We need a hand cutter for plastic pipe, for plumbers and heating fitters. They cut PE, PEX, PP and PVC up to 42 mm outside diameter, often overhead or in a trench, with one hand on the tool and the other on the pipe. The cut has to be square and free of chips. Our toughest pipe needs about 800 N at the blade. That should take no more than 250 N of hand force in the middle of the grip, and a strong user's 300 N mustn't damage anything. Up to eight squeezes for the biggest pipe is fine. The hand shouldn't have to span more than 110 mm over the handles to start a squeeze.

If he lets go halfway, the blade must stay where it is, whatever the pipe, and he must be able to back out of a half-finished cut. Opening the tool can take both hands. It lives in a tool bag, so it has to lock shut, and shut it should be within 250 mm long, 110 mm high and 450 g. Sites are wet and gritty. He should be able to change a blunt blade with a screwdriver and a spanner, without taking the rest of the works apart.

Plan on 50,000 a year. We're a normal hand-tool firm: presses, moulding, casting, machining, welding, heat treatment and finishing in house or nearby, plus the usual suppliers of forgings, powder-metal parts, wire goods, extrusions and fasteners.

The designer's answer:

**What the cut asks of the hand**

The pipe's middle lies up to 48 mm from the blade's pivot, so 800 N there is 800 × 48 = 38,400 N mm on the blade. To clear a 42 mm pipe and then part it, the blade must turn about 66°. The strength case is 300 N at mid-grip, 120 mm from the lower handle's pivot: 36,000 N mm.

**Design decisions**

1. **Cut in steps, not in one stroke.** A plain shear has its handle fixed to the blade. Even at the full 250 mm length the hand would be about 123 mm from the pivot, so it needs 38,400 / 123 = 312 N, and its travel of over 130 mm is far beyond the hand's span. I use a ratchet: the lower handle pushes a link, whose pin drives a rack on the blade's tail one tooth at a time.

2. **Six squeezes.** The rack's pitch is 10.5°. Each squeeze carries the blade about 2.1° past its holding point, or 1.3 mm at the rack, to take up play in the pivots. Four squeezes would need about 31° of handle and a span near 115 mm, before any slack to pick up the next tooth.

3. **Teeth on the tail's rim.** They lie 34.8 mm from the blade bolt. Teeth inside a window at 18 mm would nearly double the tooth load. The link's pivot is 21.2 mm from the handle's, and at the start of a squeeze the link acts 33.0 mm from the blade bolt. The hand force is then 800 × 48 / 33.0 × 21.2 / 120 = 206 N without friction.

4. **A separate catch holds the blade.** Relying on the pipe to grip the blade would fail in thin pipe. A spring-loaded catch on the handle's front screw lies in the rack two seats behind the pin. The tooth faces are hooked by 5°, so load draws pin and catch inward.

5. **One movement releases everything.** A released handle rests about 25° open, with the pin in the next seat. Spread further, it lifts the link off the rack, then from about 45° turns the catch out. A tension spring throws the blade open. The handle stops at 51.5°. This also releases a blade that is stuck in a half-cut pipe, so that it can be drawn out by hand.

6. **A cradle that carries both sides of the cut.** Its radius is 22 mm and its rim 18 mm wide, with a 6 mm groove for the edge. At 55° open the edge clears a 42 mm pipe by 1.3 mm. At the end of the last squeeze it passes 1.9 mm below the cradle's surface.

7. **Cast aluminium frame and handle.** Glass-filled nylon of the same section would bend roughly eight times as much, and the jaw must stay in line with the blade. Pressed steel cheeks would need the wide cradle and the grips as added pieces. A380 castings combine cradle, cheeks, lug and upper handle in one piece. The lower handle is a trough with walls near 2.7 mm and a 3 mm rib across the neck at the finger groove.

8. **A thin blade, closely guided.** Hardened 420 stainless, 2.8 mm thick, runs between machined pads 3.0 mm apart. The long bevel has 8° included angle and the hone 30°. A window in the tail runs on a stop screw and limits the swing.

9. **A link that straddles the rack.** At 300 N it pushes with 36,000 / 18.5 = 1,950 N at the end of the stroke. Two 1.5 mm plates share that, so the 3 mm pawl pin is held at both ends. Bending in the pin is 975 N × 1.85 mm / 2.65 mm³ = 680 MPa, hence case-hardened steel. Flared lips lead the link back over catch and rack after each opening.

10. **A wire loop as latch.** It swings from the lower handle's tip over the upper handle, where a small pip on each side keeps it from sliding off.

**Making 50,000 a year**

- **Body:** die cast, with one slide from below for channel and lug and one from above for the blade's slot. Draft is 1.5°. Bores and pads are machined in one holding, then it is powder coated with these masked.
- **Lower handle:** die cast with one slide, so trough, rib and tongue all open upward; bored, then powder coated with the bores masked.
- **Blade:** blanked with window and rack, drilled, hardened, then ground on faces, bore and bevels, so that heat can't soften or distort a finished edge.
- **Link:** blanked, flared, folded, case hardened and plated. The fold's inside radius is 1.8 mm, or 1.2 thicknesses, which is tight for plain S355, so the strip is the cold-forming grade S355MC.
- **Catch and spacers:** pressed from powder and sintered; the catch's arm and hub are two levels.
- **Bolt, pivot screws, stop screw:** cold headed, rolled threads, class 8.8, nickel plated.
- **Pawl pin:** cold headed, case hardened and ground.
- **Springs and loop:** formed from stainless spring wire.
- **Bought:** lock nuts, washers, circlip and the slotted pin that anchors the blade spring.

**Assembly**

1. Fit pawl pin and circlip to the link, then the far spacer and lever spring.
2. Lay these in the lower handle, add the near spacer, and fit rear screw, washer and nut.
3. Put washer and spring on the catch's rod.
4. Lay the blade spring in the jaw and press in its anchor pin.
5. Slide the catch into the lug, bring up the handle, and fit front screw, washer and nut.
6. Hook the spring into the blade and lower the blade between the pads. Fit bolt, washer and lock nut, and tighten until the blade swings without wobble.
7. Fit the stop screw, then spring in the loop. Oil, and make a trial cut.

**Check against the brief**

| Target | Verdict |
|---|---|
| Pipe to 42 mm | Partly met: 1.3 mm clear when open, but it may not fit after the handle snaps back |
| Square, chip-free cut | To be tested |
| 250 N for 800 N at the blade | Met by calculation: 206 N without friction, perhaps a tenth more with it; to be tested |
| 300 N without damage | Missed in spreading: 280 N may bend the catch's rod. In squeezing, to be tested; the handle's neck is estimated at 41 MPa |
| Eight squeezes | Met: six |
| One hand on the tool, also overhead | To be tested: a spring reopens the handle after each squeeze, but has only 115 N mm left at rest to lift it overhead |
| 110 mm span | Met at mid-grip: about 97 mm as the load comes on, 104 mm at rest |
| Blade holds when let go | Partly met: the catch holds each completed step but the last, which parts the pipe; a blade let go in mid-squeeze can fall back to the step before, by up to about a tooth; finer teeth for the catch would only shorten the fall, so is holding each step enough for the buyer? |
| Back out of a cut | Met: spread the handles; a stuck blade is drawn out by hand |
| Locks shut | Partly met: the loop also closes with the edge out |
| 250 × 110 mm | Met: 226 mm long, 97 to 99 mm high depending on the blade's position |
| 450 g | Met: 380 g |
| Blade change | Met: stop screw and blade bolt out, unhook the spring; link, catch and handle stay |
| Wet, gritty sites | To be tested; the blackened parts inside depend on oil, and must be plated if they rust once it washes out |

**Weak spots**

- If the user lets the handle snap back from full spread, it may take up the first tooth, and a 42 mm pipe then no longer fits. It should be eased back for now; the pawl and lever springs must be rebalanced so that it stops at rest, and their forces have to be worked out.
- The tripped catch clears the teeth by an estimated 0.2 mm at the worst tolerances.
- Forcing the spread handles against their stop may bend the catch's rod, at an estimated 280 N or more. The handle must stop against the body instead; where, has to be worked out with the catch's clearance.
- A hand far back on the grip can nearly double the stress in the handle's neck, to about 80 MPa; A380 yields near 160 MPa. The squeeze test must load it there too.
- Latched one tooth early, the edge stands about 7 mm above the cradle's bottom; latched after a full cut, it lies in the groove. A bare edge can cut a hand in the bag, so the latch must close only with the edge in the groove. How the loop, out at the handle's tip, can be kept from closing until then has to be worked out.

**Open points, not yet in the model below**

- Latch, handle stop and snap-back: all three hold up release.
- Hold in mid-squeeze: release waits for the buyer's answer.

design.py (build123d, millimetres) builds the pieces and their assembly, and ends with product, the parts list, where each made piece names the folder of its shop programs. Its other words: bodies: what moves as one, the first standing still; joins: how the copies of a body hold; joints: a tree, each at 0 in the pose drawn; after: joints that move first; holds_by: the pair that keeps a setting, or hand, or load; flexible: thin and springy; stops: copies that meet at the end of a range; followers: pushed along until they touch; springs: their two ends; order: each copy with the way it comes from, and how far; show: about six seconds of the product at work; stands: false if it is held, hung or bolted down; bends: pressed aside as the other moves; in_place: wound, tied or threaded where it sits; yearly: how many are made in a year; spec: the ratings, loads, sizes and flows of such a product.

FILE: design.py
"""Ratcheting shear for plastic pipe up to 42 mm.

The lever pushes a link whose pin steps along a rack on the blade's tail, and a catch holds each step: six squeezes shut the blade.
Let go, the lever opens by one tooth and rests against the catch's spring. Spread further, it lifts the link off the rack and then
trips the catch, and the blade springs open.
Flat pieces are drawn in XY as seen from the side, with +Z toward the screw heads.
"""
from functools import cache
from itertools import accumulate
from math import asin, cos, degrees, radians, sin, tan

from build123d import *


def polar(length, angle):
    return Vector(length * cos(radians(angle)), length * sin(radians(angle)))


UP = Vector(0, 0, 1)
STANDING, HANGING = ((Align.CENTER, Align.CENTER, end) for end in (Align.MIN, Align.MAX))

# Pivots, from the blade bolt
BOLT_HEIGHT = 73.5
LEVER_PIVOT = Vector(-21, -55.5)
CRANK = Vector(21, -3)  # front screw to rear screw
LINK_PIVOT = LEVER_PIVOT + CRANK
LINK_LENGTH, LINK_ANGLE = 46, 53.5
PAWL = LINK_PIVOT + polar(LINK_LENGTH, LINK_ANGLE)
BOLT_BORE, SCREW_BORE, STOP_BORE, PLAY, BLADE_T = 8, 6, 5, 0.08, 2.8
BLADE_SHUT, BLADE_OPEN, LEVER_SHUT, LEVER_OPEN, LOOP_OPEN = -12.5, 55, -0.8, 51.5, 273
BACK_ANGLE, LINK_HEEL, LINK_STOP = 47, 7.5, 28.5  # with the lever open by 25 degrees the link meets its stop in it, and lifts off the rack
WINDOW_R, WINDOW_END, WINDOW_WIDTH = 18, 46, 5.2  # the blade's window runs on the stop screw and limits the swing
WINDOW_SLACK = degrees((WINDOW_WIDTH - STOP_BORE + PLAY) / 2 / WINDOW_R)
STOP = polar(WINDOW_R, WINDOW_END + WINDOW_SLACK - BLADE_OPEN)  # the stop screw enters from behind
STOP_TAPPED, STOP_DRILLED = 7.3, 8.1  # how far its blind hole reaches past the middle
ANCHOR, ANCHOR_DRILLED = Vector(-52, -47.5), 5.3  # the blade spring's pin, in a blind hole from behind
ANCHOR_D, ANCHOR_WALL, ANCHOR_LENGTH = 3, 0.3, 12  # ISO 13337 spring pin, as fitted

# The pawl spring lies in the jaw's heel, on a washer on the catch's rod, and presses the catch into the rack with 5 N. From 25 degrees the
# lever's tongue lifts the washer, so the spring stops a lever that is let go
PAWL_WIRE, PAWL_COIL_D, PAWL_COILS, PAWL_FREE, PAWL_FITTED = 1.2, 7.8, 5.5, 17.7, 16
SPRING_WASHER, WASHER_LIFT = (4.3, 8, 0.5), 3.5  # ISO 7092
ROD_ANGLE, ROD_ARM, ROD_SEAT, ROD_HALF = 125, 10, -2, 1.5
ROD_END = ROD_SEAT + SPRING_WASHER[2] + PAWL_FITTED
CATCH_REST, TRIP_FACE, FACE_LEAN = Vector(-8, 8.5), Vector(3.8, -10.3), 87  # from the front screw: where the catch meets body and lever


def on_rod(along, out=0):
    """A point along and outside the pawl spring's axis, from the front screw."""
    return polar(along, ROD_ANGLE) + polar(ROD_ARM + out, ROD_ANGLE + 90)


# Castings: outlines run clockwise as (x, y, width of the edge's rounding); HALF is a half thickness
DRAFT, SLIDE_DRAFT, SLIDE_END = 1.5, 1.5, 100
ROUNDING = [(0, 0), (0.03, 0.33), (0.1, 0.6), (0.23, 0.8), (0.43, 0.92), (0.69, 0.985), (1, 1)]  # shares of its width and of HALF
CRADLE, CRADLE_R, RIM_WIDTH = Vector(-46, -14), 22, 6.5  # takes plastic pipe of 16 to 42 mm outside diameter
CHEEK_HALF, CHEEK_TAPER, RIM_HALF, WEB_HALF, LUG_HALF = 10, 0.022, 9, 7.5, 6.9
CHEEK = [(-20.5, -14, 4), (-19, -6, 5), (-16.5, 2, 5), (-13, 11.5, 5), (-8, 16.3, 5), (-1, 18.3, 5), (7, 16.3, 5),
         (19, 12, 5), (28, 10.4, 4.5), (33.5, 10.6, 4), (38, 11.6, 3.5), (41.5, 10, 3.5), (45.5, 5.3, 4.5), (51, 1.2, 5.5),
         (58, -1.5, 5.5), (66, -2.6, 5.5), (85, -6, 5.5), (111, -13, 5.5), (135, -22, 5), (147, -27.4, 3.5),
         (152, -30.3, 2.3), (153.7, -34, 1.5), (152, -36.7, 1), (147, -35.6, 1), (135, -32, 1), (111, -27.2, 1),
         (85, -25, 1), (60, -25.9, 1), (40, -29, 1), (26, -32.4, 1), (17, -34.8, 0.3), (8, -35.5, 0.1), (-2, -35.7, 0.3),
         (-10, -35.7, 1.5), (-16.5, -32, 2), (-20, -23, 3)]
RIM = [(-72.3, -27.8, 1.8), (-70.5, -24.9, 1.8), (-66.8, -24.6, 1.8),
       *[(p.X, p.Y, 1.5) for p in (CRADLE + polar(CRADLE_R, a) for a in range(220, 341, 20))],
       (-22.3, -14, 1.8), (-19, -6.5, 1.8), (-15, -3, 1.8), (-12.5, -8, 1.8), (-15, -18, 1.8),
       *[(p.X, p.Y, 1.8) for p in (CRADLE + polar(CRADLE_R + RIM_WIDTH, a) for a in range(330, 229, -20))], (-69.8, -32, 1.8)]
WEB = [(-70.5, -29.5, 1), (-67.5, -28.5, 1), (-60, -35, 1), (-46, -39.5, 1), (-31, -34.5, 1), (-21, -24, 1), (-12, -20, 1),
       (-4, -25, 1), (-3, -36, 1), (-1.8, -44, 1), (-5, -50.5, 1), (-11, -58, 1), (-15, -63.5, 1), (-21, -66.5, 1.5),
       (-28, -66.3, 3), (-34, -64, 5), (-43, -59.8, 7), (-52, -55, 7), (-60, -49, 6), (-66, -42.5, 4), (-70, -35, 2)]
BLEND, BLEND_WIDTH = [((-22.5, -19), 4), ((-21, -38.7), 11), ((-4, -38.7), 4), ((-4, -19), 4)], 3.5  # from the web up into the cheek
NOSE_RECESS_R, RECESS_DRAFT = 14.6, 20
BOSS_D, BOSS_HALF = 11, 7.2  # locates the lever sideways, with 0.2 of play over the coats
BOLT_SEAT_D, BOLT_SEAT_Z = 15.4, 9.7
PANEL, PANEL_ANGLE, PANEL_SIZE, PANEL_R, PANEL_DEPTH, BADGE_SIZE = Vector(25.5, -10.3), 4.5, (31.5, 12), 2.5, 0.6, (29, 7)
PIP, PIP_R, PIP_HEIGHT = Vector(143, -31.5), 2, 0.5  # with its coat, it springs each leg of the loop by 0.3
# The body's hollows
CHANNEL_ROOF = [(25, 7.7), (34, 6.5), (43, 2.5), (50, -2), (58, -4.8), (66, -5.9), (85, -9.3), (111, -16.3), (135, -25.3), (147, -31)]
CHANNEL_HALF, CHANNEL_R, CORNER_R = 6.7, 2.5, 1
THROAT_ROOF, THROAT_HALF = [(-1, -33), (8, -16), (17, -10.5), (29, -8)], 5.8  # room for the link
FORK_ROOF, FORK_HALF = [(-26.5, -29), (-18, -19), (-4, -14.5), (16, -14)], 3  # room for the blade spring and the catch
POCKET_ROOF = [LEVER_PIVOT + p for p in (on_rod(ROD_END, 4.3), on_rod(ROD_END, -4.6), on_rod(9, -4.6), CATCH_REST - polar(2, FACE_LEAN),
                                         CATCH_REST + polar(5, FACE_LEAN), CATCH_REST + Vector(8, 5))]  # seats the pawl spring
GROOVE_FLOOR = [(-70.3, -25), (-66, -37), (-58, -47), (-51.5, -51), (-44, -48.7), (-34, -44.5), (-24, -45)]
GROOVE_HALF = 3  # takes the edge, and the blade spring under it
SLIT_FLOOR, SLIT_HALF = [(-27, -40), (43, -10)], 2.3  # the blade passes between the cheeks
PADS = ([((-12, 12), 9), ((7.5, 12), 6), ((8.5, -18), 0), ((-13, -18), 0)],  # sawn: they guide the blade, round its bolt and at the stop screw
        [((14, 2), 3), ((21.6, 2), 3), ((22.1, -15), 0), ((13.5, -15), 0)])
SLOT = BLADE_T + 0.2

# Lever, from the front screw
LEVER_HALF, LEVER_TAPER = 11.6, 0.034
LEVER = [(85, -2, 5), (81.5, 0, 5.5), (77, 0.9, 6), (72, -0.5, 6), (67.5, -5, 5.5), (63, -9.7, 4.5), (53, -13, 4),
         (40, -15.5, 3.5), (26, -16.6, 3), (12, -16.2, 2.5), (0, -14, 2.5), (-7, -11, 2), (-11, -6, 2), (-12.5, 0, 2),
         (-10.5, 8, 2), (-5.5, 12.8, 1.5), (0, 14.2, 1.5), (8, 14.2, 1), (14, 14.5, 1), (18.5, 16.5, 1), (21.5, 19.1, 0.5),
         (24, 20, 0.1), (28, 20.1, 0.1), (32, 20, 0.1), (33.7, 19.3, 0.5), (35.3, 18.6, 1), (38, 18.3, 1), (42, 18.2, 1), (56, 18.3, 1),
         (73, 17.7, 1), (97, 14.1, 1), (120.5, 8.2, 1), (144, -0.1, 1), (162, -7.5, 1), (168, -10.3, 1), (170, -11.9, 1),
         (169.8, -14.6, 1), (168.6, -17.3, 1), (166, -17.9, 1.5), (156, -14.8, 5), (132, -7.5, 6), (109, -2.3, 6),
         (101, -1.2, 5.5), (96, -1.1, 5), (93, -2.4, 4.5), (89.5, -3.5, 4)]
SEAT_D, SEAT_Z = 12.5, 10.3
LOOP_HOLE, LOOP_HOLE_D = Vector(159.7, -9.5), 2.5
# The lever's hollows
TROUGH_FLOOR = [(13, -13), (26, -13.5), (40, -12.3), (53, -9.8), (62, -6.2), (69, 1), (76, 4.9), (83, 3), (89.5, 0.3), (97, 2.7), (109, 1.2),
                (132, -4), (154, -10.3)]
TROUGH_HALF, TROUGH_R = 8.9, 2
RIB_TOP = [(54, -12), (63, 2), (71, 14.5), (79, 16.2), (90, 14.2), (102, 11.5), (113, 6), (124, -4)]  # bridges the neck at the finger groove
RIB_HALF, RIB_ROOT_R = 1.5, 0.8
NOSE_FLOORS, NOSE_HALF = ([(-15, -20), (5, -20)], [(0, -12.3), (18, -12.6)]), 7.6
TONGUE_TOP, TONGUE_HALF = -8.5, 3.9  # its front lifts the pawl spring, and the link's heel lands on its back
TONGUE = [(-3.3, TONGUE_TOP - 1), (-2.4, TONGUE_TOP), *[CRANK + Vector(-LINK_HEEL, v).rotate(Axis.Z, BACK_ANGLE + LINK_STOP) for v in (8.5, 5.5)]]
NOTCH = [(-8, -16), TRIP_FACE - polar(5.7, FACE_LEAN), TRIP_FACE + polar(4, FACE_LEAN)]  # forks the tongue; its end trips the catch
NOTCH_HALF = 1.9

# The rack on the blade's tail: the pin drives six seats, and lies in the fifth; the catch holds two seats behind it. The faces are hooked,
# so that load draws pin and catch in
PIN_D, SEAT_R, TOOTH_R, TOOTH_PITCH, TOOTH_HOOK, TOOTH_BACK = 3, 1.55, 0.6, 10.5, 5, 36
STROKES, PIN_SEAT, CATCH_SEAT = 6, 5, 7
PAWL_ANGLE = degrees(asin(PAWL.Y / PAWL.length))
SEATS = [PAWL_ANGLE + (PIN_SEAT - n) * TOOTH_PITCH for n in range(1, CATCH_SEAT + 1)]


def wedge(centre, radius, first, second):
    """The corner whose flanks run off at two angles, and whose rounding has that centre."""
    return centre - polar(radius / sin(radians(abs(first - second)) / 2), (first + second) / 2), radius


FACES, BACKS = [a - TOOTH_HOOK for a in SEATS], [a - 90 + TOOTH_BACK for a in SEATS]
GULLETS = [wedge(polar(PAWL.length, a), SEAT_R, face, back) for a, face, back in zip(SEATS, FACES, BACKS)]
TIPS = [(Axis(a, polar(1, back)).intersect(Axis(b, polar(1, face))), TOOTH_R) for (a, _), (b, _), back, face in zip(GULLETS, GULLETS[1:], BACKS, FACES[1:])]
RACK = [corner for tooth in zip(GULLETS, TIPS) for corner in tooth]

# Blade, from its bolt; outline as (corner, radius)
EDGE_ANGLE, EDGE_OFFSET, EDGE_TIP, EDGE_HEEL = 9.5, 21, 69, 12
BEVELS = [(0.25, 4), (0.08, 7), (0, 15)]
EDGE = [Vector(-u, -EDGE_OFFSET).rotate(Axis.Z, EDGE_ANGLE) for u in (EDGE_HEEL, EDGE_TIP)]
HOOK_HOLE, HOOK_HOLE_D = polar(28, -66), 2
BLADE = [(EDGE[1], 1.5), ((-69.5, -25), 8), ((-68.5, -10), 20), ((8.5, 25.1), 14), ((24, 18.7), 50), ((38.5, 8), 3),
         (GULLETS[0][0] + polar(8, FACES[0]), 1), *RACK, (GULLETS[-1][0] - polar(0.3, FACES[-1]), 1),
         wedge(HOOK_HOLE, 3, 25, 85), ((9, -19.5), 2), ((-4, -18.5), 3), (EDGE[0], 1.5)]
SCALLOP, SCALLOP_R = Vector(20.2, 8.3), 4.2  # in the window's outer wall

# Catch, from the front screw. Each squeeze carries the rack 1.3 mm past its tooth, for the pivots' play. Beyond the last face its horn
# rests on the body; tripped well clear of the rack, its rod meets the pocket's coated end and stops the lever.
HUB_D, HUB_LENGTH, CATCH_SEATED, CATCH_TRIP, LAST_HOLD = 9, 8.2, 1.5, 8, 1.7
CATCH_TIP = (polar(PAWL.length, SEATS[-1] - LAST_HOLD) - LEVER_PIVOT).rotate(Axis.Z, CATCH_SEATED)
CATCH_FLANKS = (FACES[-1] - LAST_HOLD - 4, BACKS[-1] - LAST_HOLD + 6)
CATCH_TOOTH = wedge(CATCH_TIP, PIN_D / 2, *CATCH_FLANKS)
CATCH = [(CATCH_REST - polar(1.5, FACE_LEAN), 0.8), (CATCH_REST + polar(2, FACE_LEAN), 1), ((4, 11), 15), ((15, 18.5), 8), ((26, 18.8), 25),
         (CATCH_TOOTH[0] + polar(9, CATCH_FLANKS[1]), 2), CATCH_TOOTH, (CATCH_TOOTH[0] + polar(15.5, CATCH_FLANKS[0]), 5), ((18, 5.5), 20), ((4.5, -6), 5),
         *[((TRIP_FACE + polar(v, FACE_LEAN)).rotate(Axis.Z, CATCH_TRIP - LEVER_OPEN), 1) for v in (3, -2.3)],
         (on_rod(ROD_SEAT, 3.7), 0.5), (on_rod(ROD_SEAT, ROD_HALF), 0.3),
         *[(on_rod(ROD_END, out).rotate(Axis.Z, CATCH_TRIP), 0.4) for out in (0.3, -2.3)],
         (on_rod(ROD_SEAT, -ROD_HALF), 0.3), (on_rod(ROD_SEAT, -4.4), 0.3), (on_rod(3, -4.4), 6)]

# Link, from the rear screw with x along its back
LINK_T, LINK_GAP, HOLE_PLAY = 1.5, 3.6, 0.1
LINK_BACK, FAR_BACK, LINK_FRONT, LINK_HEAD = 7, 9.4, 10, 51.5
FOLD_SPAN, FOLD_AT = (1, 12), 7.3
LIP_SPAN, LIP_ANGLE, LIP_R, LIP_LENGTH = (36.5, 53), 30, 2.25, 2  # a flared lip on each plate leads it back over catch and rack
LINK_HALF = LINK_GAP / 2 + LINK_T
PIN_IN_LINK = polar(LINK_LENGTH, LINK_ANGLE - BACK_ANGLE)
SPACER_D, SPACER_LENGTH = 10, 4.2  # one each side centres the link, with 0.6 of play over the coat; the far one is the lever spring's arbor
PIN_HEAD_D, PIN_HEAD_H, PIN_END, PIN_CHAMFER = 5, 1, 1.2, 0.2
CLIP_GROOVE_D, CLIP_D, CLIP_T, CLIP_LUG = 2.8, 4.4, 0.4, 1.9  # DIN 471
GROOVE_START, GROOVE_WIDTH = 2 * LINK_HALF + 0.1, CLIP_T + 0.1

# Shoulder screws: head diameter and height, recess span, bore, shank length, thread with its pitch and length
PIVOT_SHANK, STOP_SHANK = 2 * SEAT_Z + 0.4, CHEEK_HALF + SLOT / 2
BLADE_BOLT = (15, 3.6, 7, BOLT_BORE, 2 * BOLT_SEAT_Z - 0.6, 6, 1, 10.5)  # short of the far seat: its lock nut sets the blade's play
PIVOT_SCREW = (10, 3.2, 5.4, SCREW_BORE, PIVOT_SHANK, 4, 0.7, 7)  # longer than the coated lever is wide: the nut bears on the shoulder
STOP_SCREW = (8, 2.8, 4.4, STOP_BORE, STOP_SHANK, 3, 0.5, 5)  # its shoulder seats on the near pad, so it can't pinch the blade
STOP_THREAD = {"d": STOP_SCREW[5], "pitch": STOP_SCREW[6]}
RECESS_DEPTH = 2
WASHER_M6, WASHER_M4 = (6.4, 12, 1.6), (4.3, 9, 0.8)  # ISO 7089
NUT_M6, NUT_M4 = (6, 10, 5.2, 7), (4, 7, 3.2, 5)  # ISO 7040 and ISO 10511

# Wire forms
LOOP_D, LOOP_LENGTH, LOOP_LEAN, LOOP_HALF, LOOP_END, LOOP_TOP_R, LOOP_FOOT_R = 1.5, 41.5, 2.6, 7.9, 1.5, 5, 3
LEVER_WIRE, LEVER_COIL_R, LEVER_PITCH, LEVER_WRAP, LEVER_PRELOAD = 1.3, 6.2, 1.33, 860, 58
LONG_LEG, FOOT, FOOT_R = ((24.5, 15), (37.5, 37.4)), 6, 3  # two straights as (length, angle)
SHORT_LEG, TOE_IN = (3.5, 6.5), 2  # cranked away from the lever's wall
LEG_END = polar(LEVER_COIL_R, LONG_LEG[0][1] + 90) + polar(*LONG_LEG[0]) + polar(*LONG_LEG[1])
HORN = [((LEG_END + Vector(u, LEVER_WIRE / 2).rotate(Axis.Z, LONG_LEG[1][1])).rotate(Axis.Z, -BACK_ANGLE), 1.5) for u in (-4, 3.5)]  # on the link's far plate
BLADE_WIRE, BLADE_COIL_D, BLADE_COILS, BLADE_FREE = 0.5, 4.6, 50, 32.5  # hooked on the anchor pin and in the blade's tail
SPRING_WAY = (HOOK_HOLE - ANCHOR).normalized()
SPRING_FROM, SPRING_TO = ANCHOR - SPRING_WAY * ANCHOR_D / 2, HOOK_HOLE - SPRING_WAY * (HOOK_HOLE_D - BLADE_WIRE) / 2
SPRING_LENGTH = (SPRING_TO - SPRING_FROM).length


def pillow(outline, half, taper=0):
    """One half of a cast form: a flat side at z = half - taper * x that rounds over, with draft, into the outline at z = 0."""
    points = [Vector(x, y) for x, y, _ in outline]
    chords = [b - a for a, b in zip(points, points[1:] + points[:1])]
    inward = [(a.normalized() + b.normalized()).normalized().cross(UP) for a, b in zip(chords[-1:] + chords, chords)]
    knots = [0, *accumulate(c.length for c in chords)]
    layers = []
    for inset, rise in ROUNDING:
        ring = [p + n * (inset * row[2] + rise * half * tan(radians(DRAFT))) for p, n, row in zip(points, inward, outline)]
        ring = [p + UP * rise * (half - taper * p.X) for p in ring]
        layers.append(Wire([Edge.make_spline(ring, periodic=True, parameters=knots)]))
    return Solid.make_loft(layers)


def hollow(line, way, half, radius, at_y=0, taper=0, curve=Spline):
    """One half of a hollow that opens from a curve toward way * Y, with draft and round corners; it is half wide at x = 0, y = at_y."""
    slope = tan(radians(SLIDE_DRAFT))
    flare, first, last = 2 * slope * SLIDE_END, Vector(line[0]), Vector(line[-1])
    with BuildPart() as room:
        with BuildSketch():
            with BuildLine():
                curve(*line)
                Polyline(last, (last.X + flare, way * SLIDE_END), (first.X - flare, way * SLIDE_END), first)
            make_face()
        extrude(amount=half + 8, dir=UP)
        split(bisect_by=Plane((0, at_y, half), z_dir=(taper, -way * slope, 1)), keep=Keep.BOTTOM)
        fillet(room.faces().sort_by(Axis.Z)[-1].edges().sort_by(Axis.Y, reverse=way > 0)[1:], radius)
    return room.part


def rounded(corners):
    with BuildSketch() as shape:
        with BuildLine():
            FilletPolyline(*[p for p, _ in corners], radius=[r for _, r in corners], close=True)
        make_face()
    return shape.sketch


def tube(bore, d, length):
    with BuildPart() as ring:
        Cylinder(d / 2, length, align=STANDING)
        Hole(bore / 2)
    return ring.part


@cache
def body_outside():
    with BuildPart() as jaw:
        add(pillow(WEB, WEB_HALF))
        with BuildSketch(Plane.XY.offset(LUG_HALF)):  # recess for the lever's nose
            with Locations(LEVER_PIVOT):
                Circle(NOSE_RECESS_R)
                Rectangle(2 * NOSE_RECESS_R, 2 * NOSE_RECESS_R, align=(Align.MIN, Align.CENTER))
        extrude(amount=1, taper=-RECESS_DRAFT, mode=Mode.SUBTRACT)
        with BuildSketch(Plane.XY.offset(LUG_HALF)):
            with Locations(LEVER_PIVOT):
                Circle(BOSS_D / 2)
        extrude(amount=BOSS_HALF - LUG_HALF, taper=RECESS_DRAFT)
        for z, inset in ((WEB_HALF - 0.1, 0), (RIM_HALF - 0.1, BLEND_WIDTH)):
            with BuildSketch(Plane.XY.offset(z)):
                add(rounded(BLEND))
                offset(amount=-inset)
        loft()
    with BuildPart() as half:
        add([pillow(CHEEK, CHEEK_HALF, CHEEK_TAPER), pillow(RIM, RIM_HALF), jaw.part])
        with BuildSketch(Plane.XY.offset(BOLT_SEAT_Z)):
            Circle(BOLT_SEAT_D / 2)
        extrude(amount=1, taper=-RECESS_DRAFT, mode=Mode.SUBTRACT)
        panel = Plane(PANEL + UP * (CHEEK_HALF - CHEEK_TAPER * PANEL.X - PANEL_DEPTH), x_dir=(1, 0, -CHEEK_TAPER), z_dir=(CHEEK_TAPER, 0, 1))
        with BuildSketch(panel):
            RectangleRounded(*PANEL_SIZE, PANEL_R, rotation=PANEL_ANGLE)
        extrude(amount=1, taper=-RECESS_DRAFT, mode=Mode.SUBTRACT)
        with BuildSketch(panel):
            SlotOverall(*BADGE_SIZE, rotation=PANEL_ANGLE)
        extrude(amount=PANEL_DEPTH * 2 / 3, taper=RECESS_DRAFT)
        with Locations(PIP + UP * (CHEEK_HALF - CHEEK_TAPER * PIP.X + PIP_HEIGHT - PIP_R)):  # keeps the loop on
            Sphere(PIP_R, rotation=(0, 90, 0))
    return half.part

@cache
def body_hollows():
    with BuildPart() as lower:
        add(hollow(CHANNEL_ROOF, -1, CHANNEL_HALF, CHANNEL_R, taper=CHEEK_TAPER))
        add(hollow(THROAT_ROOF, -1, THROAT_HALF, CORNER_R, taper=CHEEK_TAPER))
        add(hollow(FORK_ROOF, -1, FORK_HALF, CORNER_R))
        add(hollow(POCKET_ROOF, -1, FORK_HALF, CORNER_R, curve=Polyline))
    with BuildPart() as upper:
        add(hollow(GROOVE_FLOOR, 1, GROOVE_HALF, CORNER_R, at_y=CRADLE.Y - CRADLE_R))
        add(hollow(SLIT_FLOOR, 1, SLIT_HALF, CORNER_R))
        for pad in PADS:
            extrude(rounded(pad), amount=CHEEK_HALF, dir=UP, mode=Mode.SUBTRACT)
    return lower.part, upper.part

def make_body():
    with BuildPart() as body:
        add(body_outside())
        add(body_hollows(), mode=Mode.SUBTRACT)
        with BuildSketch():
            add([rounded(pad) for pad in PADS])
            offset(amount=1)
        extrude(amount=SLOT / 2, dir=UP, mode=Mode.SUBTRACT)
        mirror(about=Plane.XY)
        for at, d in (((0, 0), BOLT_BORE), (LEVER_PIVOT, SCREW_BORE)):
            with Locations(at):
                Hole(d / 2)
        thread, pitch = STOP_THREAD.values()
        for at, d, end in ((STOP, STOP_BORE, 0), (STOP, thread, STOP_TAPPED), (STOP, thread - pitch, STOP_DRILLED), (ANCHOR, ANCHOR_D, ANCHOR_DRILLED)):
            with Locations(at + UP * end):
                Cylinder(d / 2, 2 * CHEEK_HALF, align=HANGING, mode=Mode.SUBTRACT)
    return body.part


@cache
def lever_outside():
    with BuildPart() as half:
        add(pillow(LEVER, LEVER_HALF, LEVER_TAPER))
        with BuildSketch(Plane.XY.offset(SEAT_Z)):
            with Locations((0, 0), CRANK):
                Circle(SEAT_D / 2)
        extrude(amount=2, taper=-RECESS_DRAFT, mode=Mode.SUBTRACT)
    return half.part


@cache
def lever_hollow():
    with BuildPart() as room:
        add(hollow(TROUGH_FLOOR, 1, TROUGH_HALF, TROUGH_R, taper=LEVER_TAPER))
        add(hollow(RIB_TOP, -1, RIB_HALF, CORNER_R, at_y=max(y for _, y in RIB_TOP)), mode=Mode.SUBTRACT)
        fillet(room.edges(Select.NEW), RIB_ROOT_R)
        for floor in NOSE_FLOORS:
            add(hollow(floor, 1, NOSE_HALF, CORNER_R))
        add(hollow(TONGUE, -1, TONGUE_HALF, CORNER_R / 2, at_y=TONGUE_TOP, curve=Polyline), mode=Mode.SUBTRACT)
        add(hollow(NOTCH, 1, NOTCH_HALF, CORNER_R / 4, at_y=TONGUE_TOP, curve=Polyline))
    return room.part


def make_lever():
    with BuildPart() as lever:
        add(lever_outside())
        add(lever_hollow(), mode=Mode.SUBTRACT)
        mirror(about=Plane.XY)
        with Locations((0, 0), CRANK):
            Hole(SCREW_BORE / 2)
        with Locations(LOOP_HOLE):
            Hole(LOOP_HOLE_D / 2)
    return lever.part


def blade_window():
    arc = Edge.make_circle(WINDOW_R, start_angle=WINDOW_END + BLADE_SHUT - BLADE_OPEN + 2 * WINDOW_SLACK, end_angle=WINDOW_END)
    with BuildSketch() as window:
        SlotArc(arc, WINDOW_WIDTH)
        with Locations(SCALLOP):
            Circle(SCALLOP_R)
        offset(amount=CORNER_R)
        offset(amount=-CORNER_R)
    return window.sketch


def make_blade():
    with BuildPart() as blade:
        with BuildSketch():
            add(rounded(BLADE))
            add(blade_window(), mode=Mode.SUBTRACT)
            Circle(BOLT_BORE / 2, mode=Mode.SUBTRACT)
            with Locations(HOOK_HOLE):
                Circle(HOOK_HOLE_D / 2, mode=Mode.SUBTRACT)
        extrude(amount=BLADE_T / 2, both=True)
        for land, angle in BEVELS:
            with BuildSketch(Plane(EDGE[0], x_dir=polar(1, EDGE_ANGLE + 90), z_dir=polar(1, EDGE_ANGLE))):
                Polygon((0, land), ((BLADE_T - land) / tan(radians(angle)), BLADE_T), (0, BLADE_T), align=None)
                mirror(about=Plane.XZ)
            extrude(amount=-EDGE_TIP, dir=polar(1, EDGE_ANGLE), mode=Mode.SUBTRACT)
    return blade.part


def make_catch():
    with BuildPart() as catch:
        extrude(rounded(CATCH), amount=BLADE_T / 2, both=True)
        Cylinder(HUB_D / 2, HUB_LENGTH)
        Hole((SCREW_BORE + HOLE_PLAY) / 2)
    return catch.part


def link_corners(far):
    """One plate, from the fold's upper end round to its lower one. The far plate is wider, and its horn takes the lever spring's foot."""
    back = [((LINK_HEAD, -LINK_BACK), 4)]
    if far:
        back = [((FOLD_SPAN[1] + 4, -LINK_BACK), 2), ((FOLD_SPAN[1] + 9, -FAR_BACK), 2), ((LINK_HEAD, -FAR_BACK), 2), *HORN]
    return [((FOLD_SPAN[1], -LINK_BACK), 0), *back, ((LIP_SPAN[1], LINK_FRONT), 0), ((-LINK_HEEL, LINK_FRONT), 2),
            ((-LINK_HEEL, -LINK_BACK), 6.5), ((FOLD_SPAN[0], -LINK_BACK), 0)]


def make_link():
    with BuildPart() as link:
        for z, far in ((LINK_GAP / 2, False), (-LINK_HALF, True)):
            with BuildSketch(Plane.XY.offset(z)):
                add(rounded(link_corners(far)[1:-1]))
            extrude(amount=LINK_T, dir=UP)
        with BuildSketch(Plane.YZ.offset(FOLD_SPAN[0])):
            with Locations((-LINK_BACK, 0)):
                SlotCenterToCenter(2 * (FOLD_AT - LINK_BACK), 2 * LINK_HALF)
                SlotCenterToCenter(2 * (FOLD_AT - LINK_BACK), LINK_GAP, mode=Mode.SUBTRACT)
                Rectangle(LINK_BACK, 2 * LINK_HALF, align=(Align.MIN, Align.CENTER), mode=Mode.SUBTRACT)
        extrude(amount=FOLD_SPAN[1] - FOLD_SPAN[0])
        with BuildSketch(Plane.YZ.offset(LIP_SPAN[0])):
            with BuildLine():
                flare = JernArc((LINK_FRONT, LINK_HALF - LINK_T / 2), (1, 0), LIP_R + LINK_T / 2, LIP_ANGLE)
                PolarLine(flare @ 1, LIP_LENGTH, LIP_ANGLE)
            trace(line_width=LINK_T)
            mirror(about=Plane.XZ)
        extrude(amount=LIP_SPAN[1] - LIP_SPAN[0], dir=(1, 0, 0))
        fillet(link.edges().group_by(Axis.Y)[-2], CORNER_R)
        for at, d in (((0, 0), SCREW_BORE), (PIN_IN_LINK, PIN_D)):
            with Locations(at):
                Hole((d + HOLE_PLAY) / 2)
    return link.part


def make_spacer():
    return tube(SCREW_BORE + HOLE_PLAY, SPACER_D, SPACER_LENGTH)


def cross(span):
    """Outline of a cross recess."""
    arm = [Vector(span / 5, -span / 10), Vector(span / 2, -span / 12), Vector(span / 2, span / 12), Vector(span / 5, span / 10)]
    return [p.rotate(Axis.Z, a) for a in range(0, 360, 90) for p in arm]


def screw_section(head_d, head_h, span, bore, length, thread_d, pitch, thread):
    """Half section, with the head's underside at 0. The washer covers the thread's run-out."""
    r, shank, tip = (bore - PLAY) / 2, -length, -length - thread
    with BuildSketch() as section:
        with BuildLine():
            Polyline((0, head_h), (0, tip), (thread_d / 2 - 0.5, tip), (thread_d / 2, tip + 0.5), (thread_d / 2, shank), (r, shank),
                     (r, 0), (head_d / 2, 0), (head_d / 2, head_h / 3))
            TangentArc((0, head_h), (head_d / 2, head_h / 3), tangent=(1, 0))
        make_face()
        Polygon((0, 0), (span * 0.3, head_h), (0, head_h), align=None, mode=Mode.SUBTRACT)
    return section.sketch


def shoulder_screw(head_d, head_h, span, *shank):
    with BuildPart() as screw:
        with BuildSketch(Plane.XZ):
            add(screw_section(head_d, head_h, span, *shank))
        revolve()
        with BuildSketch(Plane.XY.offset(head_h - RECESS_DEPTH)):  # flat floors in the recess's wings
            Polygon(*cross(span), align=None)
        extrude(amount=RECESS_DEPTH, mode=Mode.SUBTRACT)
    return screw.part


def make_blade_bolt():
    return shoulder_screw(*BLADE_BOLT)


def make_pivot_screw():
    return shoulder_screw(*PIVOT_SCREW)


def make_stop_screw():
    return shoulder_screw(*STOP_SCREW)


def make_pawl_pin():
    with BuildPart() as pin:
        Cylinder(PIN_D / 2, GROOVE_START + GROOVE_WIDTH + PIN_END, align=HANGING)
        with Locations(UP * PIN_HEAD_H):
            Cylinder(PIN_HEAD_D / 2, PIN_HEAD_H, align=HANGING)
        ends = pin.edges().filter_by(GeomType.CIRCLE).sort_by(Axis.Z)
        chamfer([ends[0], ends[-1]], PIN_CHAMFER)
        with BuildSketch(Plane.XY.offset(-GROOVE_START)):
            Circle(PIN_D)
            Circle(CLIP_GROOVE_D / 2, mode=Mode.SUBTRACT)
        extrude(amount=-GROOVE_WIDTH, mode=Mode.SUBTRACT)
    return pin.part


def bent_wire(d, *parts):
    path = Wire([edge for part in parts for edge in part.edges()])
    with BuildPart() as wire:
        with BuildSketch(Plane(path @ 0, z_dir=path % 0)):
            Circle(d / 2)
        sweep(path=path)
    return wire.part


def loop_path():
    side = [(0, 0, LOOP_END), (0, 0, LOOP_HALF), (0, LOOP_LENGTH, LOOP_HALF)]
    return FilletPolyline(*side, *[(x, y, -z) for x, y, z in side[::-1]], radius=[LOOP_FOOT_R, LOOP_TOP_R, LOOP_TOP_R, LOOP_FOOT_R])


def make_loop():
    return bent_wire(LOOP_D, loop_path())


def coil(r, pitch, wrap, heading, z):
    """Turns about Z, anticlockwise from a leg that comes in along heading at height z; a negative pitch winds downward."""
    count = 2 * (wrap // 60 + 1)
    points = [polar(r, heading - 90 + wrap * i / count) + UP * (z + pitch * wrap / 360 * i / count) for i in range(count + 1)]
    arcs = []
    for ends in zip(points, points[1:]):
        arcs.append(TangentArc(*ends, tangent=arcs[-1] % 1 if arcs else polar(1, heading)).edge())
    return Wire(arcs)


def lever_spring_path():
    """The short leg stands on the lever's floor, the long one pushes the link toward the rack; squeezing winds it tighter.
    So it opens the lever, with 230 to 115 N mm, until the link's heel lands on the tongue."""
    turns = coil(LEVER_COIL_R, -LEVER_PITCH, LEVER_WRAP, LONG_LEG[0][1] + 180, -LINK_HALF - HOLE_PLAY - LEVER_WIRE / 2)
    knee, ankle = turns @ 0 + polar(*LONG_LEG[0]), turns @ 1 + (turns % 1) * SHORT_LEG[0]
    top, toe = knee + polar(*LONG_LEG[1]), ankle + (turns % 1) * SHORT_LEG[1] + UP * TOE_IN
    return [FilletPolyline(top + UP * FOOT, top, knee, turns @ 0, radius=FOOT_R), turns, FilletPolyline(turns @ 1, ankle, toe, radius=FOOT_R)]


def make_lever_spring():
    return bent_wire(LEVER_WIRE, *lever_spring_path())


def make_pawl_spring():
    return tube(PAWL_COIL_D - 2 * PAWL_WIRE, PAWL_COIL_D, PAWL_FITTED)


def make_blade_spring():
    return tube(BLADE_COIL_D - 2 * BLADE_WIRE, BLADE_COIL_D, SPRING_LENGTH)


def make_clip():
    with BuildPart() as clip:
        with BuildSketch():
            Circle(CLIP_D / 2)
            with PolarLocations((CLIP_GROOVE_D + CLIP_LUG) / 2, 2, -27, 108):
                Circle(CLIP_LUG / 2)
                Circle(0.5, mode=Mode.SUBTRACT)
            Circle(CLIP_GROOVE_D / 2, mode=Mode.SUBTRACT)
            Rectangle(CLIP_D, CLIP_T, align=(Align.MIN, Align.CENTER), mode=Mode.SUBTRACT)
        extrude(amount=CLIP_T)
    return clip.part


def make_nut(d, flats, hex_h, h):
    with BuildPart() as nut:
        with BuildSketch():
            RegularPolygon(flats / 2, 6, major_radius=False)
        extrude(amount=hex_h)
        Cylinder(flats * 0.47, h, align=STANDING)
        Hole(d / 2)
    return nut.part


def make_anchor_pin():
    with BuildPart() as pin:
        add(tube(ANCHOR_D - 2 * ANCHOR_WALL, ANCHOR_D, ANCHOR_LENGTH))
        Box(ANCHOR_WALL, ANCHOR_D, ANCHOR_LENGTH, align=(Align.CENTER, Align.MIN, Align.MIN), mode=Mode.SUBTRACT)
    return pin.part


def world(p):
    return [p.X, -p.Z, p.Y + BOLT_HEIGHT]


if __name__ == "__main__":
    side, behind = Pos(0, 0, BOLT_HEIGHT) * Rot(90, 0, 0), Rot(180, 0, 0)
    screws, rod = (LEVER_PIVOT, LINK_PIVOT), side * Plane(LEVER_PIVOT + on_rod(ROD_SEAT), x_dir=UP, z_dir=polar(1, ROD_ANGLE)).location
    assembly = Compound(children=[
        side * make_body(),  # Body-1
        side * Pos(LEVER_PIVOT) * make_lever(),  # Lever-1
        side * make_blade(),  # Blade-1
        side * Pos(LEVER_PIVOT) * make_catch(),  # Catch-1
        side * Pos(LINK_PIVOT) * Rot(0, 0, BACK_ANGLE) * make_link(),  # Link-1
        side * Pos(PAWL + UP * LINK_HALF) * make_pawl_pin(),  # Pawl pin-1
        side * Pos(PAWL + UP * (LINK_HALF - GROOVE_START - CLIP_T)) * make_clip(),  # Clip-1
        side * Pos(UP * BOLT_SEAT_Z) * Rot(0, 0, -20) * make_blade_bolt(),  # Blade bolt-1
        side * Pos(-UP * BOLT_SEAT_Z) * behind * tube(*WASHER_M6),  # Washer M6-1
        side * Pos(-UP * (BOLT_SEAT_Z + WASHER_M6[2])) * behind * make_nut(*NUT_M6),  # Nut M6-1
        *[side * Pos(p + UP * SEAT_Z) * make_pivot_screw() for p in screws],  # Pivot screw
        *[side * Pos(p + UP * (SEAT_Z - PIVOT_SHANK)) * behind * tube(*WASHER_M4) for p in screws],  # Washer M4
        *[side * Pos(p + UP * (SEAT_Z - PIVOT_SHANK - WASHER_M4[2])) * behind * make_nut(*NUT_M4) for p in screws],  # Nut M4
        *[side * Pos(LINK_PIVOT) * Rot(a, 0, 0) * Pos(UP * (LINK_HALF + HOLE_PLAY / 2)) * make_spacer() for a in (0, 180)],  # Spacer
        side * Pos(STOP - UP * CHEEK_HALF) * behind * make_stop_screw(),  # Stop screw-1
        side * Pos(ANCHOR + UP * (ANCHOR_DRILLED - 0.5)) * behind * make_anchor_pin(),  # Anchor pin-1
        side * Pos(LINK_PIVOT) * make_lever_spring(),  # Lever spring-1
        rod * tube(*SPRING_WASHER),  # Small washer-1
        rod * Pos(UP * SPRING_WASHER[2]) * make_pawl_spring(),  # Pawl spring-1
        side * Plane(SPRING_FROM, x_dir=UP, z_dir=SPRING_WAY).location * make_blade_spring(),  # Blade spring-1
        side * Pos(LEVER_PIVOT + LOOP_HOLE) * Rot(0, 0, -LOOP_LEAN) * make_loop(),  # Loop-1
    ])

AXIS, FRONT = [0, 1, 0], [0, -1, 0]
HOLDS = [LAST_HOLD + n * TOOTH_PITCH for n in reversed(range(STROKES - 1))]  # the blade on the catch, after each squeeze but the last
LEVER_REST, LEVER_BITE, OVERRUN = 25, 20.6, 2.1  # let go; as the pin meets a face; how far a squeeze carries the blade past its hold


def way(angle):
    return [cos(radians(angle)), 0, sin(radians(angle))]


def squeeze(hold):
    """The pin meets its face and drives the blade on; the lever opens, the blade falls back on the catch, and the pin takes the next seat."""
    return [{"move": {"lever": LEVER_BITE + 0.4, "blade": hold + TOOTH_PITCH}, "seconds": 0.1},
            {"move": {"lever": LEVER_SHUT, "blade": hold - OVERRUN - 0.4}, "seconds": 0.35},
            {"move": {"lever": 4, "blade": hold}, "seconds": 0.05},
            {"move": {"lever": LEVER_REST, "blade": hold}, "seconds": 0.2}]


product = {
    "name": "Ratcheting plastic pipe shear, 42 mm",
    "yearly": 50000,
    "stands": False,

    "pieces": {
        "Body": {"folder": "body", "material": "aluminium A380", "finish": "#ea2a20 paint",
                 "threads": [{"male": False, **STOP_THREAD, "from": [STOP.X, STOP.Y, SLOT / 2], "to": [STOP.X, STOP.Y, STOP_TAPPED]}]},
        "Lever": {"folder": "lever", "material": "aluminium A380", "finish": "#ea2a20 paint"},
        "Blade": {"folder": "blade", "material": "stainless steel 420", "finish": "stainless steel"},
        "Catch": {"folder": "catch", "material": "sintered steel", "finish": "blackened steel"},
        "Link": {"folder": "link", "material": "structural steel S355MC", "finish": "nickel"},
        "Spacer": {"folder": "spacer", "material": "sintered steel", "finish": "blackened steel"},
        "Pawl pin": {"folder": "pawl_pin", "material": "case-hardening steel 16MnCr5", "finish": "blackened steel"},
        "Blade bolt": {"folder": "blade_bolt", "material": "bolt steel 23MnB4", "finish": "nickel"},
        "Pivot screw": {"folder": "pivot_screw", "material": "bolt steel 23MnB4", "finish": "nickel"},
        "Stop screw": {"folder": "stop_screw", "material": "bolt steel 23MnB4", "finish": "nickel",
                       "threads": [{"male": True, **STOP_THREAD, "from": [0, 0, -STOP_SHANK - STOP_SCREW[-1]], "to": [0, 0, -STOP_SHANK]}]},
        "Lever spring": {"folder": "lever_spring", "material": "stainless spring steel 301", "finish": "stainless steel"},
        "Pawl spring": {"folder": "pawl_spring", "material": "stainless spring steel 301", "finish": "stainless steel"},
        "Blade spring": {"folder": "blade_spring", "material": "stainless spring steel 301", "finish": "stainless steel"},
        "Loop": {"folder": "loop", "material": "stainless spring steel 301", "finish": "stainless steel", "flexible": True},
        "Clip": {"bought": "circlip DIN 471 3 x 0.4", "material": "spring steel", "finish": "blackened steel", "flexible": True},
        "Small washer": {"bought": "small washer ISO 7092 M4, 300 HV", "material": "steel C45", "finish": "zinc steel"},
        "Anchor pin": {"bought": "slotted spring pin ISO 13337 3 x 12", "material": "spring steel", "finish": "blackened steel"},
        "Washer M6": {"bought": "ISO7089 M6"},
        "Washer M4": {"bought": "ISO7089 M4"},
        "Nut M6": {"bought": "ISO7040 M6"},
        "Nut M4": {"bought": "ISO10511 M4"},
    },
    "bodies": {  # the pivot screws and spacers may also turn in the lever, and the pawl pin in the link
        "body": ["Body-1"],
        "lever": ["Lever-1", *[f"{name}-{i}" for name in ("Pivot screw", "Washer M4", "Nut M4", "Spacer") for i in (1, 2)]],
        "link": ["Link-1", "Pawl pin-1", "Clip-1"],
        "blade": ["Blade-1"],
        "catch": ["Catch-1"],
        "washer": ["Small washer-1", "Pawl spring-1"],
        "loop": ["Loop-1"],
    },
    "joins": [["Anchor pin-1", "Body-1", "press"]],

    "joints": [
        {"name": "lever", "type": "hinge", "on": "body", "moves": "lever", "at": world(LEVER_PIVOT), "axis": AXIS,
         "range": [LEVER_SHUT, LEVER_OPEN], "after": {"latch": 90, "blade": -1}, "holds_by": "hand"},
        {"name": "link", "type": "hinge", "on": "lever", "moves": "link", "at": world(LINK_PIVOT), "axis": AXIS, "range": [-LINK_STOP, 4]},
        {"name": "blade", "type": "hinge", "on": "body", "moves": "blade", "at": world(Vector()), "axis": AXIS,
         "range": [BLADE_SHUT, BLADE_OPEN], "after": {"latch": 90, "lever": LEVER_OPEN}, "holds_by": ["Catch-1", "Blade-1"]},
        {"name": "catch", "type": "hinge", "on": "body", "moves": "catch", "at": world(LEVER_PIVOT), "axis": AXIS, "range": [0, CATCH_TRIP]},
        {"name": "washer", "type": "slide", "on": "catch", "moves": "washer", "at": world(LEVER_PIVOT + on_rod(ROD_SEAT)), "axis": way(ROD_ANGLE),
         "range": [0, WASHER_LIFT]},
        # The pips hold the loop on the handle; once past them it hangs free
        {"name": "latch", "type": "hinge", "on": "lever", "moves": "loop", "at": world(LEVER_PIVOT + LOOP_HOLE), "axis": AXIS,
         "range": [0, LOOP_OPEN], "holds_by": ["Loop-1", "Body-1"]},
    ],
    "followers": [{"joint": "link", "between": ["Pawl pin-1", "Blade-1"], "toward": -1},
                  {"joint": "catch", "between": ["Catch-1", "Blade-1", "Lever-1"], "toward": -1},
                  {"joint": "washer", "between": ["Small washer-1", "Lever-1"], "toward": -1}],
    "stops": [{"joint": "lever", "at": LEVER_SHUT, "between": ["Lever-1", "Body-1"]},
              {"joint": "lever", "at": LEVER_OPEN, "between": ["Lever-1", "Catch-1"]},
              {"joint": "link", "at": -LINK_STOP, "between": ["Link-1", "Lever-1"]},
              *[{"joint": "blade", "at": end, "between": ["Blade-1", "Stop screw-1"]} for end in (BLADE_SHUT, BLADE_OPEN)],
              *[{"joint": "catch", "at": end, "between": ["Catch-1", "Body-1"]} for end in (0, CATCH_TRIP)],
              {"joint": "washer", "at": 0, "between": ["Small washer-1", "Catch-1"]},
              {"joint": "latch", "at": LOOP_OPEN, "between": ["Loop-1", "Lever-1"]}],
    "bends": [["Loop-1", "Body-1"]],
    "springs": [
        {"copy": "Lever spring-1", "from": ["link", world(LINK_PIVOT + lever_spring_path()[0] @ 0)], "to": ["lever", world(LINK_PIVOT + lever_spring_path()[-1] @ 1)]},
        {"copy": "Pawl spring-1", "from": ["washer", world(LEVER_PIVOT + on_rod(ROD_END - PAWL_FITTED))], "to": ["body", world(LEVER_PIVOT + on_rod(ROD_END))]},
        {"copy": "Blade spring-1", "from": ["body", world(SPRING_FROM)], "to": ["blade", world(SPRING_TO)]},
    ],
    "order": [
        {"group": "pawl", "steps": [
            {"put": ["Link-1"]},
            {"put": ["Pawl pin-1"], "from": FRONT, "travel": 15},
            {"put": ["Clip-1"], "from": AXIS, "travel": 10},
            {"put": ["Spacer-2"], "from": AXIS, "travel": 10},
            {"put": ["Lever spring-1"], "from": AXIS, "travel": 15}]},
        {"group": "handle", "steps": [
            {"put": ["Lever-1"]},
            {"put": ["@pawl"], "from": [0, 0, 1], "travel": 45},
            {"put": ["Spacer-1"], "from": [0, 0, 1], "travel": 30},
            {"put": ["Pivot screw-2"], "from": FRONT, "travel": 35},
            {"put": ["Washer M4-2"], "from": AXIS, "travel": 15},
            {"put": ["Nut M4-2"], "from": AXIS, "travel": 15}]},
        {"group": "holder", "steps": [
            {"put": ["Catch-1"]},
            {"put": ["Small washer-1"], "from": way(ROD_ANGLE), "travel": 20},
            {"put": ["Pawl spring-1"], "from": way(ROD_ANGLE), "travel": 20}]},
        {"put": ["Body-1"]},
        {"put": ["Blade spring-1"], "path": [[38, 0, 13], [0, 0, -70]]},
        {"put": ["Anchor pin-1"], "from": AXIS, "travel": 20},
        {"put": ["@holder"], "from": way(ROD_ANGLE + 180), "travel": 45},
        {"put": ["@handle"], "from": [0, 0, -1], "travel": 65},
        {"put": ["Pivot screw-1"], "from": FRONT, "travel": 35},
        {"put": ["Washer M4-1"], "from": AXIS, "travel": 15},
        {"put": ["Nut M4-1"], "from": AXIS, "travel": 15},
        {"put": ["Blade-1"], "from": way(105), "travel": 70},
        {"put": ["Blade bolt-1"], "from": FRONT, "travel": 35},
        {"put": ["Washer M6-1"], "from": AXIS, "travel": 15},
        {"put": ["Nut M6-1"], "from": AXIS, "travel": 15},
        {"put": ["Stop screw-1"], "from": AXIS, "travel": 25},
        {"put": ["Loop-1"], "in_place": "opened"},
    ],
    "spec": {"size": [226, None, 97], "grams": 380, "loads": [{"joint": "lever", "newtons": 300}],
             "work": [{"drive": "lever", "by": "hand", "out": "blade", "travel": 11, "newtons": 37000}]},  # one squeeze; 800 N at the cradle's middle
    "show": [{"move": {"latch": 120, "lever": LEVER_SHUT, "blade": -0.6}, "seconds": 0.5},
             {"move": {"lever": 4, "blade": LAST_HOLD}, "seconds": 0.1},
             {"move": {"lever": LEVER_OPEN, "blade": LAST_HOLD}, "seconds": 0.7},
             {"move": {"lever": LEVER_OPEN, "blade": BLADE_OPEN}, "seconds": 0.3},
             {"move": {"lever": LEVER_REST, "blade": BLADE_OPEN}, "seconds": 0.5},
             *[move for hold in HOLDS for move in squeeze(hold)], *squeeze(LAST_HOLD - TOOTH_PITCH)[:2]],
}
